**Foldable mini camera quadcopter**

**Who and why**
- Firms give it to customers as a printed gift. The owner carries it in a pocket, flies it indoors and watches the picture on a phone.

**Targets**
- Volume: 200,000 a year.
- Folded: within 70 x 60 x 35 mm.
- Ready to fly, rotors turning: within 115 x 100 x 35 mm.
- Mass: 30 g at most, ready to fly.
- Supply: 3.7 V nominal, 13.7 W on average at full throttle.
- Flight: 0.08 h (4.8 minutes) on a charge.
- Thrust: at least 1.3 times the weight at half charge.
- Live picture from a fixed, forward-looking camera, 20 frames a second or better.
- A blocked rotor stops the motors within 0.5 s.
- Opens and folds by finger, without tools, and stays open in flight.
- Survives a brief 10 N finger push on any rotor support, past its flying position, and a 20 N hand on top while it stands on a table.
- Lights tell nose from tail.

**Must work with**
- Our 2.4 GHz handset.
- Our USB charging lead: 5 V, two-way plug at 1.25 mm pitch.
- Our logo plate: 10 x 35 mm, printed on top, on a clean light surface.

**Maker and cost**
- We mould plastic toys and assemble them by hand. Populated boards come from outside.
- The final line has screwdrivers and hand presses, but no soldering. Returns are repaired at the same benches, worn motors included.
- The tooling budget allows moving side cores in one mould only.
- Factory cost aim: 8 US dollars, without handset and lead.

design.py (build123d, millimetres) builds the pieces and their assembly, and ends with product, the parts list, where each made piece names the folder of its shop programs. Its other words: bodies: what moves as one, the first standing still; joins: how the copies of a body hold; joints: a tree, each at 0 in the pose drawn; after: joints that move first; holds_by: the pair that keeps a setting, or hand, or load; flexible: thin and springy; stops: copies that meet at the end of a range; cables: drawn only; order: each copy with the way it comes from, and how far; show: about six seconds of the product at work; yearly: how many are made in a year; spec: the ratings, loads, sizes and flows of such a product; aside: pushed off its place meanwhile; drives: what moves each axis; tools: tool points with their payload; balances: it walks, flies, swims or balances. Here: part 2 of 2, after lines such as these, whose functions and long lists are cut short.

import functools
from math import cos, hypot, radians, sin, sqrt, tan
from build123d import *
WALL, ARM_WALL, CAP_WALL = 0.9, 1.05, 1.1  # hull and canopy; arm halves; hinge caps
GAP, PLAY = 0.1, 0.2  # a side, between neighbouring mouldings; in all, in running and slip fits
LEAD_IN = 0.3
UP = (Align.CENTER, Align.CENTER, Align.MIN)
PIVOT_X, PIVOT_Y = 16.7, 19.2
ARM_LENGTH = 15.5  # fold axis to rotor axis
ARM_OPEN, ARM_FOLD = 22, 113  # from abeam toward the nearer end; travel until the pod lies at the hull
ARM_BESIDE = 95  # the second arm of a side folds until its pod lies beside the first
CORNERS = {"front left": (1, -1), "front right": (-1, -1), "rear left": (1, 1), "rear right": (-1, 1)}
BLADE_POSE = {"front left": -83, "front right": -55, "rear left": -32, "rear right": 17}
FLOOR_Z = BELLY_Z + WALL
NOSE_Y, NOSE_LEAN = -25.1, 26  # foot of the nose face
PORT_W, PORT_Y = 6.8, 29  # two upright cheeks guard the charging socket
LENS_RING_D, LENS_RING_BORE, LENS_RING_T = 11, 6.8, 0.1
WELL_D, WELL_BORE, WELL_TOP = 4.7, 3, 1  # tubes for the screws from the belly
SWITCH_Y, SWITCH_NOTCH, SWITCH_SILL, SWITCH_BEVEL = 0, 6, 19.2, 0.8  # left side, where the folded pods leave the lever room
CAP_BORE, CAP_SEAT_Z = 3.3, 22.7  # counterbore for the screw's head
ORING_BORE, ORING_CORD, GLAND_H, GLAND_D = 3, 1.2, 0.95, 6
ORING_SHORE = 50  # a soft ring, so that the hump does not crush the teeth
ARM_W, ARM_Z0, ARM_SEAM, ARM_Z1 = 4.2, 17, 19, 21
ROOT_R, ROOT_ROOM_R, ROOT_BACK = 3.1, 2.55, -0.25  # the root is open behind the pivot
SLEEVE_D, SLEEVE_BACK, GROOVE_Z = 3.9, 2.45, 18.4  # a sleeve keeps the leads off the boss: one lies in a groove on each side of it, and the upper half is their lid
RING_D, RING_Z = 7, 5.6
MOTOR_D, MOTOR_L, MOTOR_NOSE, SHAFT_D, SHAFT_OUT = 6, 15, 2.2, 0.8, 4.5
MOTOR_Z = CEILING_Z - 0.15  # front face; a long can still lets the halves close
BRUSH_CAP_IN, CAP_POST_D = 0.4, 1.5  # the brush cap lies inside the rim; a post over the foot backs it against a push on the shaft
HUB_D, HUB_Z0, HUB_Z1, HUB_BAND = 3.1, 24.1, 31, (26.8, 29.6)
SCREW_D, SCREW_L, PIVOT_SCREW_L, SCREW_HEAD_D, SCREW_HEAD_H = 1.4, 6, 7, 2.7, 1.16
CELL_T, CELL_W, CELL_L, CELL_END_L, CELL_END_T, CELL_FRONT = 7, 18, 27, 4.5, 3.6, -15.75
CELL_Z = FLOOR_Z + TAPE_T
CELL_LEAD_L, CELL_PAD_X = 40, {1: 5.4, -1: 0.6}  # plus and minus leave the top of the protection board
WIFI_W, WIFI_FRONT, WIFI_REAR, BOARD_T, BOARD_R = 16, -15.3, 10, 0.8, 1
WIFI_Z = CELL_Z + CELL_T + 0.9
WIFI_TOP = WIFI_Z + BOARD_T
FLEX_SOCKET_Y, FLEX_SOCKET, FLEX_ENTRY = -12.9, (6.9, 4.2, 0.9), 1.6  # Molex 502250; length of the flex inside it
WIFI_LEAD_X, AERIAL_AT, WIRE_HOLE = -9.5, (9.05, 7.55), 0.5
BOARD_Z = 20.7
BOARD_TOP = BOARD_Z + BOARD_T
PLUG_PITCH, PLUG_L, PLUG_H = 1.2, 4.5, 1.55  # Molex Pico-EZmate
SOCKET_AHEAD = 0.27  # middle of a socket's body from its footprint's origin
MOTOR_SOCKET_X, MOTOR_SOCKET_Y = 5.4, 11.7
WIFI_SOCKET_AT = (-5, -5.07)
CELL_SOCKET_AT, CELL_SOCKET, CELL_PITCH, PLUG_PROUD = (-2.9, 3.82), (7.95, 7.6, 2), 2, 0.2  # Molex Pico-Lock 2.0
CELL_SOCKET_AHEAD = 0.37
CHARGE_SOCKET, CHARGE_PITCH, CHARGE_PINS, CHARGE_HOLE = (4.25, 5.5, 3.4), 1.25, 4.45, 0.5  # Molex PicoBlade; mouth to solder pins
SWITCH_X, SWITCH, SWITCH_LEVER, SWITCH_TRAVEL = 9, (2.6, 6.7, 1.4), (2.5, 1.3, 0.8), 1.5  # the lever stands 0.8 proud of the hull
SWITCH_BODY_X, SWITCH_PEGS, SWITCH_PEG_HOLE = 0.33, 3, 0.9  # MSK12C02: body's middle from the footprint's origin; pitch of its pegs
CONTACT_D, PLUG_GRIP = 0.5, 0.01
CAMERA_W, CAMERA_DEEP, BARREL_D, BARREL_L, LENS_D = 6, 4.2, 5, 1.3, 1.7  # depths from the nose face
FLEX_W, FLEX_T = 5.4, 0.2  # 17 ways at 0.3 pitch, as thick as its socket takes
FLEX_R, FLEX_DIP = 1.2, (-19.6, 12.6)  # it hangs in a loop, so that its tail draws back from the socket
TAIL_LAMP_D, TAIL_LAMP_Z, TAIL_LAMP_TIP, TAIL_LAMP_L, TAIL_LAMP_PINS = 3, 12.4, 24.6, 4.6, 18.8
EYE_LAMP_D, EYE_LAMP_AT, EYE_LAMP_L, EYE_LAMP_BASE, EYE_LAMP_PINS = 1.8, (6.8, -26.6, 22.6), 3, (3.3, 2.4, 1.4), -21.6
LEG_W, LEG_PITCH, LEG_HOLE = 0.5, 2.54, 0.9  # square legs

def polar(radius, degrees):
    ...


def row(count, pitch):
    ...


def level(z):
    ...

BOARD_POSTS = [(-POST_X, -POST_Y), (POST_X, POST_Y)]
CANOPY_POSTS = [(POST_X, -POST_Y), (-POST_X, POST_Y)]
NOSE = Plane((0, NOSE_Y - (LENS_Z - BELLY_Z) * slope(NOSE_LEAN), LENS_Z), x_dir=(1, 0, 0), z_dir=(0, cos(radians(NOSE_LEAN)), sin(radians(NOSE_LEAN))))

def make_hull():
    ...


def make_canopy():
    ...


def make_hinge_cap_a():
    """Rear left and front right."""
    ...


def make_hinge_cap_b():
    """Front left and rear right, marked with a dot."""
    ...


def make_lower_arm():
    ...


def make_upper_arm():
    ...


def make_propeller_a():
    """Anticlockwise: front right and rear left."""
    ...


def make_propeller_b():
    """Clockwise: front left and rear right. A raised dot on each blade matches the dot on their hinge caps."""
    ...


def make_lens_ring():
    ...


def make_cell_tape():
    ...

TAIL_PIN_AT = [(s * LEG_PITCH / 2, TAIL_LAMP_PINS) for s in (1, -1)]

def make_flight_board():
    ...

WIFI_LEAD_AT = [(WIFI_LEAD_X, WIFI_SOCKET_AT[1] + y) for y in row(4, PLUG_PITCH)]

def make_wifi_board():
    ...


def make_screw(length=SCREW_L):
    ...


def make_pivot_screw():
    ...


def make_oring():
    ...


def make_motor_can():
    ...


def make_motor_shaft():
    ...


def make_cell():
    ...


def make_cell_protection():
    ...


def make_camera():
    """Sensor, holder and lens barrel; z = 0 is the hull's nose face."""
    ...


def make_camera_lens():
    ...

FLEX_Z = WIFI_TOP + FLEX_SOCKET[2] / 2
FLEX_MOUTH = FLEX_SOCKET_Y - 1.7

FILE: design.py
def make_camera_flex():
    """From the back of the camera through its loop of slack to the Wi-Fi board's socket, as fitted."""
    start = NOSE.from_local_coords((0, -CAMERA_W / 4, CAMERA_DEEP))
    (y, z), crest = FLEX_DIP, Vector(start.Y, start.Z) + polar(2, NOSE_LEAN)
    with BuildPart() as flex:
        with BuildSketch(Plane.YZ):
            with BuildLine():
                FilletPolyline((start.Y, start.Z), crest, (y - 1.3, z), (y + 1.3, z), (y + 2.2, FLEX_Z), (FLEX_MOUTH + FLEX_ENTRY, FLEX_Z), radius=FLEX_R)
            trace(line_width=FLEX_T)
        extrude(amount=FLEX_W / 2, both=True)
    return flex.part


def make_flex_socket():
    """Mouth toward -y at y = 0."""
    with BuildPart() as socket:
        Box(*FLEX_SOCKET, align=(Align.CENTER, Align.MIN, Align.MIN))
        with Locations((0, 0, FLEX_SOCKET[2] / 2)):
            Box(FLEX_W, 2 * FLEX_ENTRY, FLEX_T, mode=Mode.SUBTRACT)
    return socket.part


def tray_socket(ways):
    """The plug drops in from above, and its wires leave toward +y; one corner is the key."""
    with BuildPart() as socket:
        Box((ways + 1.5) * PLUG_PITCH, PLUG_L, PLUG_H, align=UP)
        add(tray_plug(ways, 0), mode=Mode.SUBTRACT)
    return socket.part


def tray_plug(ways, grip=PLUG_GRIP):
    with BuildPart() as plug:
        with BuildSketch(level(0.35)) as outline:
            with Locations((0, PLUG_L / 2)):
                Rectangle((ways + 0.5) * PLUG_PITCH + grip, PLUG_L - 0.7, align=(Align.CENTER, Align.MAX))
            chamfer(outline.vertices().group_by(Axis.Y)[0].sort_by(Axis.X)[0], 0.5)
            with Locations([(x, -0.7) for x in row(ways, PLUG_PITCH)]):
                Circle(CONTACT_D / 2, mode=Mode.SUBTRACT)
        extrude(amount=PLUG_H - 0.35)
    return plug.part


def make_motor_socket():
    return tray_socket(2)


def make_motor_plug():
    return tray_plug(2)


def make_wifi_socket():
    return tray_socket(4)


def make_wifi_plug():
    return tray_plug(4)


def make_cell_plug(grip=PLUG_GRIP):
    """Slides in from +y; the rib on top is its key."""
    width, length, height = CELL_SOCKET
    with BuildPart() as plug:
        with Locations((0, length / 2 + PLUG_PROUD, 0.3)):
            Box(width - 2 + grip, length - 1, height - 0.7, align=(Align.CENTER, Align.MAX, Align.MIN))
            Box(1, length - 1, height - 0.3, align=(Align.CENTER, Align.MAX, Align.MIN))
        with Locations([Location((x, 1 + PLUG_PROUD - length / 2, height / 2 - GAP / 2), (-90, 0, 0)) for x in row(2, CELL_PITCH)]):
            Cylinder(CONTACT_D / 2, 2.5, align=UP, mode=Mode.SUBTRACT)
    return plug.part


def make_cell_socket():
    with BuildPart() as socket:
        Box(*CELL_SOCKET, align=UP)
        add(make_cell_plug(0), mode=Mode.SUBTRACT)
    return socket.part


def make_charge_socket():
    """Hangs under the board: z = 0 is the board's underside, y = 0 the mouth."""
    width, length, height = CHARGE_SOCKET
    with BuildPart() as socket:
        Box(width, length, height, align=(Align.CENTER, Align.MAX, Align.MAX))
        with Locations((0, 0, -0.45)):
            Box(width - 0.8, 3.4, height - 0.9, align=(Align.CENTER, Align.MAX, Align.MAX), mode=Mode.SUBTRACT)
            Box(width - 1.8, 2.5, height, align=(Align.CENTER, Align.MAX, Align.MAX), mode=Mode.SUBTRACT)  # keyway
        with GridLocations(CHARGE_PITCH, 0, 2, 1):
            with Locations(Location((0, -3.4, -1.2), (-90, 0, 0))):
                Cylinder(0.16, 2.6, align=UP)
            with Locations((0, -CHARGE_PINS, 0)):
                Cylinder(0.16, BOARD_T + 0.4, align=UP)
    return socket.part


def make_switch():
    """Hangs under the board: z = 0 is the board's underside, and the lever leaves toward +x."""
    with BuildPart() as body:
        with Locations((SWITCH_BODY_X, 0, 0)):
            Box(*SWITCH, align=(Align.CENTER, Align.CENTER, Align.MAX))
            with GridLocations(0, SWITCH_PEGS, 1, 2):
                Cylinder(SWITCH_PEG_HOLE / 2 - GAP / 2, 0.5, align=UP)
        with Locations((SWITCH_BODY_X, 0, -SWITCH[2] / 2)):
            Box(SWITCH[0] - 1, 2 * SWITCH_LEVER[1] + SWITCH_TRAVEL, SWITCH_LEVER[2] + GAP, mode=Mode.SUBTRACT)
            Box(SWITCH[0], SWITCH_LEVER[1] + SWITCH_TRAVEL + GAP, SWITCH_LEVER[2] + GAP, align=(Align.MIN, Align.CENTER, Align.CENTER), mode=Mode.SUBTRACT)
    return body.part


def make_switch_lever():
    with BuildPart() as lever:
        with Locations((SWITCH_BODY_X, 0, -SWITCH[2] / 2)):
            Box(SWITCH[0] - 1 - GAP, 2 * SWITCH_LEVER[1], SWITCH_LEVER[2])
            Box(SWITCH[0] / 2 + SWITCH_LEVER[0], *SWITCH_LEVER[1:], align=(Align.MIN, Align.CENTER, Align.CENTER))
        fillet(lever.edges().filter_by(Axis.Z).group_by(Axis.X)[-1], LEAD_IN)
    return lever.part


def lamp_leg(start, corner, end):
    with BuildPart() as leg:
        with BuildLine() as path:
            FilletPolyline(start, corner, end, radius=LEG_W)
        with BuildSketch(Plane(start, x_dir=(1, 0, 0), z_dir=Vector(corner) - Vector(start))):
            Rectangle(LEG_W, LEG_W)
        sweep(path=path.line)
    return leg.part


def make_tail_lamp():
    """3 mm lamp looking aft, its legs bent up into the board."""
    back = TAIL_LAMP_TIP - TAIL_LAMP_L
    with BuildPart() as lamp:
        with Locations(Location((0, back, TAIL_LAMP_Z), (-90, 0, 0))):
            Cylinder(TAIL_LAMP_D / 2, TAIL_LAMP_L, align=UP)
            fillet(lamp.edges().sort_by(Axis.Y)[-1], TAIL_LAMP_D / 2 - GAP)
            Cylinder(TAIL_LAMP_D / 2 + 0.4, 1, align=UP)
        add([lamp_leg((x, back + 0.5, TAIL_LAMP_Z), (x, y, TAIL_LAMP_Z), (x, y, BOARD_TOP + 0.4)) for x, y in TAIL_PIN_AT])
    return lamp.part


def make_eye_lamp():
    """1.8 mm lamp looking ahead under its window, its legs bent down into the board."""
    (_, tip, z), (width, height, deep) = EYE_LAMP_AT, EYE_LAMP_BASE
    back = tip + EYE_LAMP_L
    with BuildPart() as lamp:
        with Locations(Location((0, back, z), (90, 0, 0))):
            Cylinder(width / 2, deep, align=UP)
            Box(width, height, deep, align=UP, mode=Mode.INTERSECT)
            Cylinder(EYE_LAMP_D / 2, EYE_LAMP_L, align=UP)
        fillet(lamp.edges().sort_by(Axis.Y)[0], EYE_LAMP_D / 2 - GAP)
        add([lamp_leg((x, back - 0.5, z), (x, EYE_LAMP_PINS, z), (x, EYE_LAMP_PINS, BOARD_Z - 0.4)) for x in row(2, LEG_PITCH)])
    return lamp.part


# ---------------------------------------------------------------- places

def arm_angle(corner):
    sx, sy = CORNERS[corner]
    return sy * ARM_OPEN if sx > 0 else 180 - sy * ARM_OPEN


def arm_place(corner):
    sx, sy = CORNERS[corner]
    return Location((sx * PIVOT_X, sy * PIVOT_Y, 0), (0, 0, arm_angle(corner)))


def rotor_at(corner, z=0.0):
    return (arm_place(corner) * Pos(ARM_LENGTH, 0, z)).position


def motor_socket_place(corner):
    sx, sy = CORNERS[corner]
    return Location((sx * MOTOR_SOCKET_X, sy * (MOTOR_SOCKET_Y + SOCKET_AHEAD), BOARD_TOP), (0, 0, 0 if sy > 0 else 180))


WIFI_SOCKET_PLACE = Location((*WIFI_SOCKET_AT, BOARD_TOP), (0, 0, -90)) * Pos(0, SOCKET_AHEAD)
CELL_SOCKET_PLACE = Location((*CELL_SOCKET_AT, BOARD_TOP), (0, 0, 90)) * Pos(0, CELL_SOCKET_AHEAD)
ANTICLOCKWISE, CLOCKWISE = ("front right", "rear left"), ("front left", "rear right")

if __name__ == "__main__":
    cap_a, cap_b, lower_arm, upper_arm = make_hinge_cap_a(), make_hinge_cap_b(), make_lower_arm(), make_upper_arm()
    propeller_a, propeller_b, can, shaft, screw = make_propeller_a(), make_propeller_b(), make_motor_can(), make_motor_shaft(), make_screw()
    motor_socket, motor_plug, eye_lamp, oring, pivot_screw = make_motor_socket(), make_motor_plug(), make_eye_lamp(), make_oring(), make_pivot_screw()
    assembly = Compound(children=[
        Location() * make_hull(),  # Hull-1
        Location() * make_canopy(),  # Canopy-1
        *[Rot(0, 0, turn) * cap_a for turn in (180, 0)],  # Hinge cap A
        *[Rot(0, 0, turn) * cap_b for turn in (180, 0)],  # Hinge cap B
        *[arm_place(c) * lower_arm for c in CORNERS],  # Lower arm
        *[arm_place(c) * upper_arm for c in CORNERS],  # Upper arm
        *[Location(rotor_at(c, MOTOR_Z)) * can for c in CORNERS],  # Motor can
        *[Location(rotor_at(c, MOTOR_Z)) * shaft for c in CORNERS],  # Motor shaft
        *[Location(rotor_at(c), (0, 0, BLADE_POSE[c])) * propeller_a for c in ANTICLOCKWISE],  # Propeller A
        *[Location(rotor_at(c), (0, 0, BLADE_POSE[c])) * propeller_b for c in CLOCKWISE],  # Propeller B
        *[Pos(sx * PIVOT_X, sy * PIVOT_Y, CAP_SEAT_Z) * pivot_screw for sx, sy in CORNERS.values()],  # Pivot screw
        *[Pos(sx * PIVOT_X, sy * PIVOT_Y, ARM_Z1 + GLAND_H / 2) * oring for sx, sy in CORNERS.values()],  # Friction ring
        *[Pos(x, y, BOARD_TOP) * screw for x, y in BOARD_POSTS],  # Board screw
        *[Location((x, y, BOARD_Z - WELL_TOP), (180, 0, 0)) * screw for x, y in CANOPY_POSTS],  # Canopy screw
        Location(NOSE.offset(-LENS_RING_T)) * make_lens_ring(),  # Lens ring-1
        Location(NOSE) * make_camera(),  # Camera-1
        Location(NOSE) * make_camera_lens(),  # Camera lens-1
        Location() * make_camera_flex(),  # Camera flex-1
        Pos(0, CELL_FRONT + CELL_L / 2, FLOOR_Z) * make_cell_tape(),  # Cell tape-1
        Pos(0, CELL_FRONT, CELL_Z) * make_cell(),  # Cell-1
        Pos(0, CELL_FRONT, CELL_Z) * make_cell_protection(),  # Cell protection-1
        Pos(0, 0, WIFI_Z) * make_wifi_board(),  # WiFi board-1
        Pos(0, FLEX_MOUTH, WIFI_TOP) * make_flex_socket(),  # Flex socket-1
        Pos(0, 0, BOARD_Z) * make_flight_board(),  # Flight board-1
        *[motor_socket_place(c) * motor_socket for c in CORNERS],  # Motor socket
        *[motor_socket_place(c) * motor_plug for c in CORNERS],  # Motor plug
        WIFI_SOCKET_PLACE * make_wifi_socket(),  # WiFi socket-1
        WIFI_SOCKET_PLACE * make_wifi_plug(),  # WiFi plug-1
        CELL_SOCKET_PLACE * make_cell_socket(),  # Cell socket-1
        CELL_SOCKET_PLACE * make_cell_plug(),  # Cell plug-1
        Pos(0, PORT_Y, BOARD_Z) * make_charge_socket(),  # Charge socket-1
        Pos(SWITCH_X, SWITCH_Y, BOARD_Z) * make_switch(),  # Switch-1
        Pos(SWITCH_X, SWITCH_Y + SWITCH_TRAVEL / 2, BOARD_Z) * make_switch_lever(),  # Switch lever-1
        Location() * make_tail_lamp(),  # Tail lamp-1
        *[Pos(side * EYE_LAMP_AT[0], 0, 0) * eye_lamp for side in (1, -1)],  # Eye lamp
    ])

# ---------------------------------------------------------------- wiring

MOTOR_WIRE, CELL_WIRE, SIGNAL_WIRE, AERIAL_WIRE = 0.5, 1.1, 0.5, 0.5
PLUG_Z = BOARD_TOP + 0.95  # where the wires leave a plug


def cable(d, colour, points):
    """points: (body, place) along the way; each direction is that of the curve through its neighbours."""
    places = [Vector(p) for _, p in points]
    steps = [(b - a).normalized() for a, b in zip(places, places[1:])]
    ways = [steps[0], *[(a + b).normalized() for a, b in zip(steps, steps[1:])], steps[-1]]
    return {"d": d, "finish": f"{colour} plastic", "through": [[body, list(p), list(w)] for (body, _), p, w in zip(points, places, ways)]}


def motor_lead(corner, side, colour):
    """From the brush cap down, up the duct, along the arm, round the sleeve, through the lug, and in a loop of slack for the fold to the plug. side 1 passes on the stop's side, is the upper lead in the hull and ends on the plug's outer pin."""
    sx, sy = CORNERS[corner]
    flank, laid, turn = sx * sy * side, (GROOVE_Z + ARM_SEAM) / 2, 3 * MOTOR_WIRE + 0.05
    cap, duct, y, z = MOTOR_Z - MOTOR_L + BRUSH_CAP_IN, ARM_LENGTH - 3.45, 0.4 * flank, ARM_SEAM + GAP
    low = RING_Z + ARM_WALL + 0.3 + turn
    arm = [(ARM_LENGTH, flank * MOTOR_D / 5, cap), (duct + turn * 1.8, 2.2 * y, low - 0.7 * turn), (duct + turn, 1.2 * y, low - turn), (duct + 0.3 * turn, y, low - 0.7 * turn), (duct, y, low), (duct, y, low + 2),
           (duct, y, z - turn - 2), (duct, y, z - turn), (duct - 0.3 * turn, y, z - 0.3 * turn), (duct - turn, y, z), (8, y, ARM_SEAM), (5.5, y, laid), (3.7, 0.5 * flank, laid), (2.3, 1.07 * flank, laid)]
    round_sleeve = [polar((SLEEVE_D / 2 + ROOT_ROOM_R) / 2, a) for a in (55, 80, 105)]
    if side < 0:  # this lead passes on the folding side, and comes round the sleeve's back to join the other
        round_sleeve += [polar(2.5, 135), polar(2.78, 170), polar(3.2, 200)]
    arm += [(p.X, p.Y * flank, laid) for p in round_sleeve]
    mouth, loop_x, loop_y, loop_z = MOTOR_SOCKET_Y + SOCKET_AHEAD + PLUG_L / 2, 9, 18.1, 14.2
    pair = [((14, 20.4, 18.6), (0, 0, 0.28)), ((12.2, 20.1, 18.9), (0, 0, 0.3)), ((10.4, 19.6, 18.6), (-0.15, 0, 0.25)), ((9.2, 19.6, 16.9), (-0.3, 0, 0.05)),
            *[((loop_x, loop_y + p.X, loop_z - p.Y), (-0.3, 0, 0)) for p in (polar(3 * MOTOR_WIRE, a) for a in range(0, 181, 45))],
            ((loop_x, 16.8, 17.6), (-0.2, -0.2, 0)), ((8.7, 17, 20.6), (0, -0.3, 0)), ((8, 16.8, 22.2), (0.1, -0.3, 0)), ((6.4, 16.1, 22.7), (0.3, -0.25, 0)),
            ((MOTOR_SOCKET_X + 0.1, mouth + 0.8, PLUG_Z), (0.55, 0, 0)), ((MOTOR_SOCKET_X, mouth, PLUG_Z), (PLUG_PITCH / 2, 0, 0))]  # middle of the pair, and step to this lead
    hull = [Vector(middle) + Vector(step) * side for middle, step in pair[0 if side > 0 else 1:]]
    return cable(MOTOR_WIRE, colour, [(f"{corner} arm", (arm_place(corner) * Pos(p)).position) for p in arm] + [("frame", (sx * x, sy * y, z)) for x, y, z in hull])


def cell_lead(side, colour):
    """Over the protection board, in a loop beside the cell, and up past the flight board's right edge. The loop is the slack that lets the plug draw back out of its socket; the red lead lies inside the black."""
    y, mouth = CELL_SOCKET_AT[1] + side * CELL_PITCH / 2, CELL_SOCKET_AT[0] - CELL_SOCKET_AHEAD - CELL_SOCKET[1] / 2 - PLUG_PROUD
    z, bend, x = CELL_Z + (CELL_T + CELL_END_T) / 2, 3 * CELL_WIRE + 0.05, -(CELL_W + CELL_WIRE) / 2 - GAP
    outer = 0 if side > 0 else CELL_WIRE + PLAY
    rear, loop = CELL_FRONT + CELL_L + 0.95 + outer, bend + outer
    way = [(middle + polar(bend, a).X, rear, z + polar(bend, a).Y) for middle, start in ((CELL_PAD_X[side] - bend, 0), (x + bend, 90)) for a in range(start, start + 91, 15)]
    way += [(x, middle + polar(loop, a).X, z - polar(loop, a).Y) for middle, start, end in ((rear - loop, 15, 90), (y + loop, 90, 180)) for a in range(start, end + 1, 15)]
    way += [(mouth - polar(bend, a).X, y, PLUG_Z - bend + polar(bend, a).Y) for a in range(0, 91, 15)]
    return cable(CELL_WIRE, colour, [("frame", p) for p in way])


def wifi_lead(hole, colour):
    """25 long: from its hole in the Wi-Fi board up past the flight board's right edge, and in a loop over its plug."""
    (x, y), mouth, radius = hole, WIFI_SOCKET_AT[0] + SOCKET_AHEAD + PLUG_L / 2, 2
    over = [(x + radius - p.X, y, PLUG_Z + radius + p.Y) for p in (polar(radius, a) for a in (0, 45, 90))]
    back = [(mouth + radius + p.Y, y, PLUG_Z + radius + p.X) for p in (polar(radius, a) for a in range(0, 181, 45))]
    return cable(SIGNAL_WIRE, colour, [("frame", p) for p in [(x, y, WIFI_TOP), (x, y, BOARD_TOP), *over, *back, (mouth, y, PLUG_Z)]])


def wifi_aerial():
    """A quarter wave of 31 mm, led up and forward under the canopy, away from the cell's foil."""
    x, y = AERIAL_AT
    return cable(AERIAL_WIRE, "grey", [("frame", p) for p in [(x, y, WIFI_TOP), (x, y, BOARD_TOP), (8.6, y - 0.3, 24.2), (7.3, y - 2.8, 26.4), (7, 0, 26.8), (7, -7, 26.6), (7, -16, 25.5)]])


# ---------------------------------------------------------------- product

def copies(piece, count=4):
    return [f"{piece}-{k + 1}" for k in range(count)]


NUMBER = {corner: k + 1 for k, corner in enumerate(CORNERS)}
PROPELLER = dict(zip(ANTICLOCKWISE + CLOCKWISE, copies("Propeller A", 2) + copies("Propeller B", 2)))
CAP = dict(zip(ANTICLOCKWISE + CLOCKWISE, copies("Hinge cap A", 2) + copies("Hinge cap B", 2)))
NEIGHBOUR = {a: b for a in CORNERS for b in CORNERS if CORNERS[a] == (CORNERS[b][0], -CORNERS[b][1])}
SENSE = {c: 1 if c in ANTICLOCKWISE else -1 for c in CORNERS}


def blades_at(corner, heading):
    """The rotor's turn that lays its blades along heading, with the arm open."""
    return (heading - BLADE_POSE[corner]) * SENSE[corner] % 180


def arm_steps(corner):
    n = NUMBER[corner]
    return {"group": f"{corner} arm", "steps": [
        {"put": [f"Lower arm-{n}"]},
        {"put": [f"Motor can-{n}", f"Motor shaft-{n}"], "from": [0, 0, 1], "travel": 20},
        {"put": [f"Upper arm-{n}"], "from": [0, 0, 1], "travel": 15}]}


# Folded, the rear pods lie at the hull and the front ones beside them, with all blades fore and aft.
FOLDED = {c: ARM_FOLD if CORNERS[c][1] > 0 else ARM_BESIDE for c in CORNERS}
PARKED = {c: blades_at(c, 90 - 13 * CORNERS[c][0]) for c in CORNERS}
RUN_UP, FLIGHT, LANDED = 780, 2280, 2520

MOTOR = "coreless motor 6 x 15, shaft 0.8, 3.7 V, 50000 rpm, AWG 30 leads 0.5 x 60"

# The protection board reads the thermistor itself, so two leads are enough.
CELL = f"high-rate lithium polymer pouch cell 701830, 3.7 V, 300 mAh, 25C, charge 1C, AWG 22 leads {CELL_LEAD_L} long, with protection board and thermistor"
CAMERA = "camera module 0.3 megapixel, 2.8 V, 6 x 6, with lens and 17-way flex 0.2 thick"
SLIDE_SWITCH = "slide switch SPDT MSK12C02, 6.7 x 2.6, 1.5 mm travel, lever 2.5, 12 V 50 mA"
SCREW = {"bought": f"TAPPING {SCREW_D}x{SCREW_L}", "finish": "nickel"}


def black(folder, material="ABS"):
    return {"folder": folder, "material": material, "finish": "black plastic"}


def nylon(name, grams, colour="ivory"):
    return {"bought": name, "material": "nylon, tinned brass", "finish": f"{colour} plastic", "grams": grams}


product = {
    "name": "Foldable mini camera quadcopter",
    "yearly": 200000,
    "pieces": {
        "Hull": black("hull"),
        "Canopy": {"folder": "canopy", "material": "ABS", "finish": "white plastic"},
        "Hinge cap A": black("hinge_cap_a"),
        "Hinge cap B": black("hinge_cap_b"),
        "Lower arm": black("lower_arm"),
        "Upper arm": black("upper_arm"),
        "Propeller A": black("propeller_a", "PA6"),
        "Propeller B": black("propeller_b", "PA6"),
        "Lens ring": {"folder": "lens_ring", "material": "PET", "finish": "silver plastic"},
        "Cell tape": {"folder": "cell_tape", "material": "foam", "finish": "white foam"},
        "Flight board": {"folder": "flight_board", "material": "FR4", "finish": "green plastic"},
        "WiFi board": {"folder": "wifi_board", "material": "FR4", "finish": "green plastic"},
        "Motor can": {"bought": MOTOR, "material": "steel, nickel plated", "finish": "nickel", "grams": 1.6},
        "Motor shaft": {"bought": MOTOR, "material": "stainless steel", "finish": "steel", "grams": 0.087},
        "Pivot screw": {**SCREW, "bought": f"TAPPING {SCREW_D}x{PIVOT_SCREW_L}"}, "Board screw": SCREW, "Canopy screw": SCREW,
        "Friction ring": {"bought": f"ORING {ORING_BORE}x{ORING_CORD}", "material": f"rubber EPDM {ORING_SHORE} Shore A", "finish": "black rubber"},
        "Cell": {"bought": CELL, "material": "foil pouch, lithium polymer", "finish": "silver foil", "grams": 7},
        "Cell protection": {"bought": CELL, "material": "circuit board under polyimide tape", "finish": "yellow tape", "grams": 0.5},
        "Camera": {"bought": CAMERA, "material": "plastic, silicon", "finish": "black plastic", "grams": 0.15},
        "Camera lens": {"bought": CAMERA, "material": "acrylic", "finish": "clear", "grams": 0.01},
        "Camera flex": {"bought": CAMERA, "material": "polyimide, copper", "finish": "orange plastic", "grams": 0.03, "flexible": True},
        "Flex socket": nylon("flex socket Molex 502250, 17 ways, 0.3 pitch, for a tail 0.2 thick", 0.04),
        "Motor socket": nylon("socket Molex Pico-EZmate 78171, 2 ways, 2.5 A", 0.03, "black"),
        "Motor plug": nylon("plug Molex Pico-EZmate 78172, 2 ways, 2.5 A", 0.02, "white"),
        "WiFi socket": nylon("socket Molex Pico-EZmate 78171, 4 ways, 2 A", 0.04, "black"),
        "WiFi plug": nylon("plug Molex Pico-EZmate 78172, 4 ways, 2 A", 0.03, "white"),
        "Cell socket": nylon("socket Molex Pico-Lock 205338, 2 ways, 2.0 pitch, 6.5 A", 0.14, "black"),
        "Cell plug": nylon("plug Molex Pico-Lock 205341, 2 ways, 2.0 pitch, 6.5 A", 0.08, "black"),
        "Charge socket": nylon("charging socket Molex PicoBlade 53048, 2 ways, 1.25 pitch, 1 A", 0.07, "white"),
        "Switch": {"bought": SLIDE_SWITCH, "material": "steel, nylon", "finish": "steel", "grams": 0.06},
        "Switch lever": {"bought": SLIDE_SWITCH, "material": "nylon", "finish": "black plastic", "grams": 0.01},
        "Tail lamp": {"bought": "LED lamp 3 mm red, 2 V 5 mA, formed legs", "material": "epoxy", "finish": "red plastic", "grams": 0.08},
        "Eye lamp": {"bought": "LED lamp 1.8 mm blue, 2.9 V 5 mA, formed legs", "material": "epoxy", "finish": "#1e7bff plastic", "grams": 0.04},
    },
    "bodies": {
        "frame": ["Hull-1"],
        **{f"{c} arm": [f"Lower arm-{n}", f"Upper arm-{n}", f"Motor can-{n}"] for c, n in NUMBER.items()},
        **{f"{c} propeller": [PROPELLER[c], f"Motor shaft-{n}"] for c, n in NUMBER.items()},
        "slider": ["Switch lever-1"],
    },
    "joins": [
        *[[f"Motor can-{n}", f"Lower arm-{n}", "press"] for n in NUMBER.values()],
        *[[f"Upper arm-{n}", f"Lower arm-{n}", "snap"] for n in NUMBER.values()],
        *[[PROPELLER[c], f"Motor shaft-{n}", "press"] for c, n in NUMBER.items()],
        ["Lens ring-1", "Hull-1", "glue"], ["Camera-1", "Hull-1", "glue"],
        ["Cell tape-1", "Hull-1", "glue"], ["Cell-1", "Cell tape-1", "glue"],
        ["Flex socket-1", "WiFi board-1", "solder"],
        ["Cell protection-1", "Cell-1", "solder"],  # comes with its tabs spot-welded and taped
        *[[part, "Flight board-1", "solder"] for part in copies("Motor socket") + copies("Eye lamp", 2) + ["WiFi socket-1", "Cell socket-1", "Charge socket-1", "Switch-1", "Tail lamp-1"]],
        *[[plug, plug.replace("plug", "socket"), "press"] for plug in copies("Motor plug") + ["WiFi plug-1", "Cell plug-1"]],  # they latch and come out again
    ],
    "joints": [
        *[{"name": f"{c} fold", "type": "hinge", "on": "frame", "moves": f"{c} arm", "at": list(arm_place(c).position + Vector(0, 0, ARM_SEAM)), "axis": [0, 0, -SENSE[c]], "range": [0, ARM_FOLD],
           "after": {f"{c} rotor": blades_at(c, arm_angle(c)), f"{NEIGHBOUR[c]} rotor": blades_at(NEIGHBOUR[c], 0)}, "holds_by": [f"Lower arm-{n}", "Hull-1"]} for c, n in NUMBER.items()],
        *[{"name": f"{c} rotor", "type": "hinge", "on": f"{c} arm", "moves": f"{c} propeller", "at": list(rotor_at(c, MOTOR_Z)), "axis": [0, 0, SENSE[c]]} for c in CORNERS],
        # The slider stands aft, switched on; forward is off.
        {"name": "power", "type": "slide", "on": "frame", "moves": "slider", "at": [SWITCH_X, SWITCH_Y, BOARD_Z - SWITCH[2] / 2], "axis": [0, -1, 0], "range": [0, SWITCH_TRAVEL],
         "holds_by": ["Switch-1", "Switch lever-1"]},
    ],
    "stops": [*[{"joint": f"{c} fold", "at": at, "between": [f"Lower arm-{n}", "Hull-1"]} for c, n in NUMBER.items() for at in (0, ARM_FOLD)],
              *[{"joint": "power", "at": at, "between": ["Switch lever-1", "Switch-1"]} for at in (0, SWITCH_TRAVEL)]],
    # Direct drive, blades 9% thick. Hover: 7 g a rotor at 23,000 rpm, 0.32 mN m and 0.5 A. Full throttle on a fresh cell: 12 g at 30,000 rpm, 0.55 mN m and 0.85 A;
    # at half charge, with 0.15 ohm in cell and leads, 10.5 g at 28,000 rpm, which is 1.5 times the weight.
    "drives": [{"joint": f"{c} rotor", "by": [f"Motor can-{n}", f"Motor shaft-{n}"], "rated": 0.0004, "peak": 0.00055, "speed": 186000} for c, n in NUMBER.items()],
    "tools": [{"on": "Camera-1", "at": list(NOSE.origin), "payload_kg": 0}],
    "balances": True,
    # CELL  3.7 V, 7.5 A available: cell and its protection board -> cell leads -> J1, 6.5 A.
    # VUSB  5 V, 0.3 A: USB lead -> charging socket J2 -> charger U5 -> CELL, whether the switch is on or off.
    # VBAT  3.7 V, 1.8 A in hover, 3.7 A at full throttle: CELL through Q5, which the slide switch SW1 works. Off cuts motors, logic and camera together.
    #       Shunt R15 and amplifier U6 report this current. The controller ramps the motors up, holds the sum under 4.5 A, and stops all four
    #       within 0.2 s when it exceeds what the throttle should take, as it does with one rotor blocked (2.2 A).
    #       Motors, 0.85 A each: low-side MOSFETs Q1 to Q4 with freewheel diodes -> J3 to J6, 2.5 A -> a pair of leads through each fold joint.
    #       Blue lamps D5, D6 and red lamp D7, 5 mA each: soldered in the flight board, sunk by the controller.
    #       Wi-Fi board, 0.2 A, 0.4 A while it sends: J7 -> four leads (supply, ground, serial pair).
    # +3V0  60 mA: regulator U4 -> controller U1, gyro and accelerometer U2 (I2C), radio U3 (SPI) with its chip aerial, amplifier U6.
    # +3V5  0.5 A available down to 2.2 V of VBAT: boost converter on the Wi-Fi board -> video chip with its JPEG encoder and wire aerial.
    #       Dividers bring its outputs down to the camera's and the controller's levels.
    # +2V8  20 mA: regulator on +3V5 -> the camera, through its flex.
    "cables": [
        # Plus (red or white) is pin 1 of every motor plug: the inner pin at the clockwise corners, the outer at the others.
        *[motor_lead(c, side * SENSE[c], colour) for c in CORNERS for side, colour in zip((1, -1), ("red", "blue") if c in CLOCKWISE else ("white", "black"))],
        cell_lead(1, "red"), cell_lead(-1, "black"),
        *[wifi_lead(hole, colour) for hole, colour in zip(WIFI_LEAD_AT, ("red", "black", "yellow", "white"))],
        wifi_aerial(),
    ],
    "order": [
        {"put": ["Hull-1"]},
        {"put": ["Camera-1", "Camera lens-1", "Camera flex-1"], "path": [list(NOSE.z_dir * 1.5), [0, 0, 25]]},
        {"put": ["Cell tape-1"], "from": [0, 0, 1], "travel": 25},
        {"put": ["Cell-1", "Cell protection-1"], "from": [0, 0, 1], "travel": 25},
        {"group": "video", "steps": [{"put": ["WiFi board-1"]}, {"put": ["Flex socket-1"], "from": [0, 0, 1], "travel": 5}]},
        # The flex's tail is held back while the board drops on its ribs; then it is slid into the socket, whose flap is shut from above.
        {"put": ["@video"], "from": [0, 0, 1], "travel": 20, "aside": {"Camera flex-1": [0, -FLEX_ENTRY - 1, 0]}},
        {"group": "electronics", "steps": [
            {"put": ["Flight board-1"]},
            {"put": copies("Motor socket") + copies("Eye lamp", 2) + ["WiFi socket-1", "Cell socket-1"], "from": [0, 0, 1], "travel": 6},
            {"put": ["Switch-1", "Switch lever-1"], "from": [0, 0, -1], "travel": 6},
            {"put": ["Charge socket-1", "Tail lamp-1"], "from": [0, 0, -1], "travel": 6}]},
        {"put": ["@electronics"], "path": [[0, -2.25, 0], [0, 0, 20]]},
        {"put": copies("Board screw", 2), "from": [0, 0, 1], "travel": 10},
        *[step for c in CORNERS for step in (arm_steps(c), {"put": [f"@{c} arm"], "from": [0, 0, 1], "travel": 20})],
        {"put": copies("Friction ring"), "from": [0, 0, 1], "travel": 10},
        {"put": list(CAP.values()), "from": [0, 0, 1], "travel": 12},
        {"put": copies("Pivot screw"), "from": [0, 0, 1], "travel": 10},
        {"put": copies("Motor plug") + ["WiFi plug-1"], "from": [0, 0, 1], "travel": 8},
        # The cell's leads hang over the rim until now; their slack is tucked down beside the cell once the plug is in.
        {"put": ["Cell plug-1"], "from": [-1, 0, 0], "travel": 8},
        {"put": ["Canopy-1"], "from": [0, 0, 1], "travel": 15},
        {"put": copies("Canopy screw", 2), "from": [0, 0, -1], "travel": 20},
        {"put": ["Lens ring-1"], "from": list(-NOSE.z_dir), "travel": 6},
        {"put": list(PROPELLER.values()), "from": [0, 0, 1], "travel": 8},
    ],
    "show": [
        {"light": True, "seconds": 0.3},
        {"move": {f"{c} rotor": RUN_UP for c in CORNERS}, "seconds": 0.8},
        {"move": {f"{c} rotor": FLIGHT for c in CORNERS}, "seconds": 1.4, "steady": True},
        {"move": {f"{c} rotor": LANDED + PARKED[c] for c in CORNERS}, "seconds": 0.6},
        {"move": {"power": SWITCH_TRAVEL}, "seconds": 0.3},
        {"move": {**{f"{c} fold": FOLDED[c] for c in CORNERS}, **{f"{c} rotor": LANDED + PARKED[c] + FOLDED[c] for c in CORNERS}}, "seconds": 1.5},
        {"move": {**{f"{c} fold": 0 for c in CORNERS}, **{f"{c} rotor": LANDED + PARKED[c] for c in CORNERS}}, "seconds": 1.2},
    ],
    # loads: a finger on a pod against its stop, and a hand laid on the canopy.
    "spec": {"grams": 25.5, "volts": 3.7, "watts": 13.7, "run_hours": 0.08, "size": [None, None, HUB_Z1],
             "loads": [{"on": f"Lower arm-{n}", "newtons": 10, "way": list(polar(1, arm_angle(c) + 90 * SENSE[c])), "at": list(rotor_at(c, ARM_Z0))} for c, n in NUMBER.items()]
             + [{"on": "Canopy-1", "newtons": 20, "way": [0, 0, -1], "at": [0, 0, 29.7]}]},
}
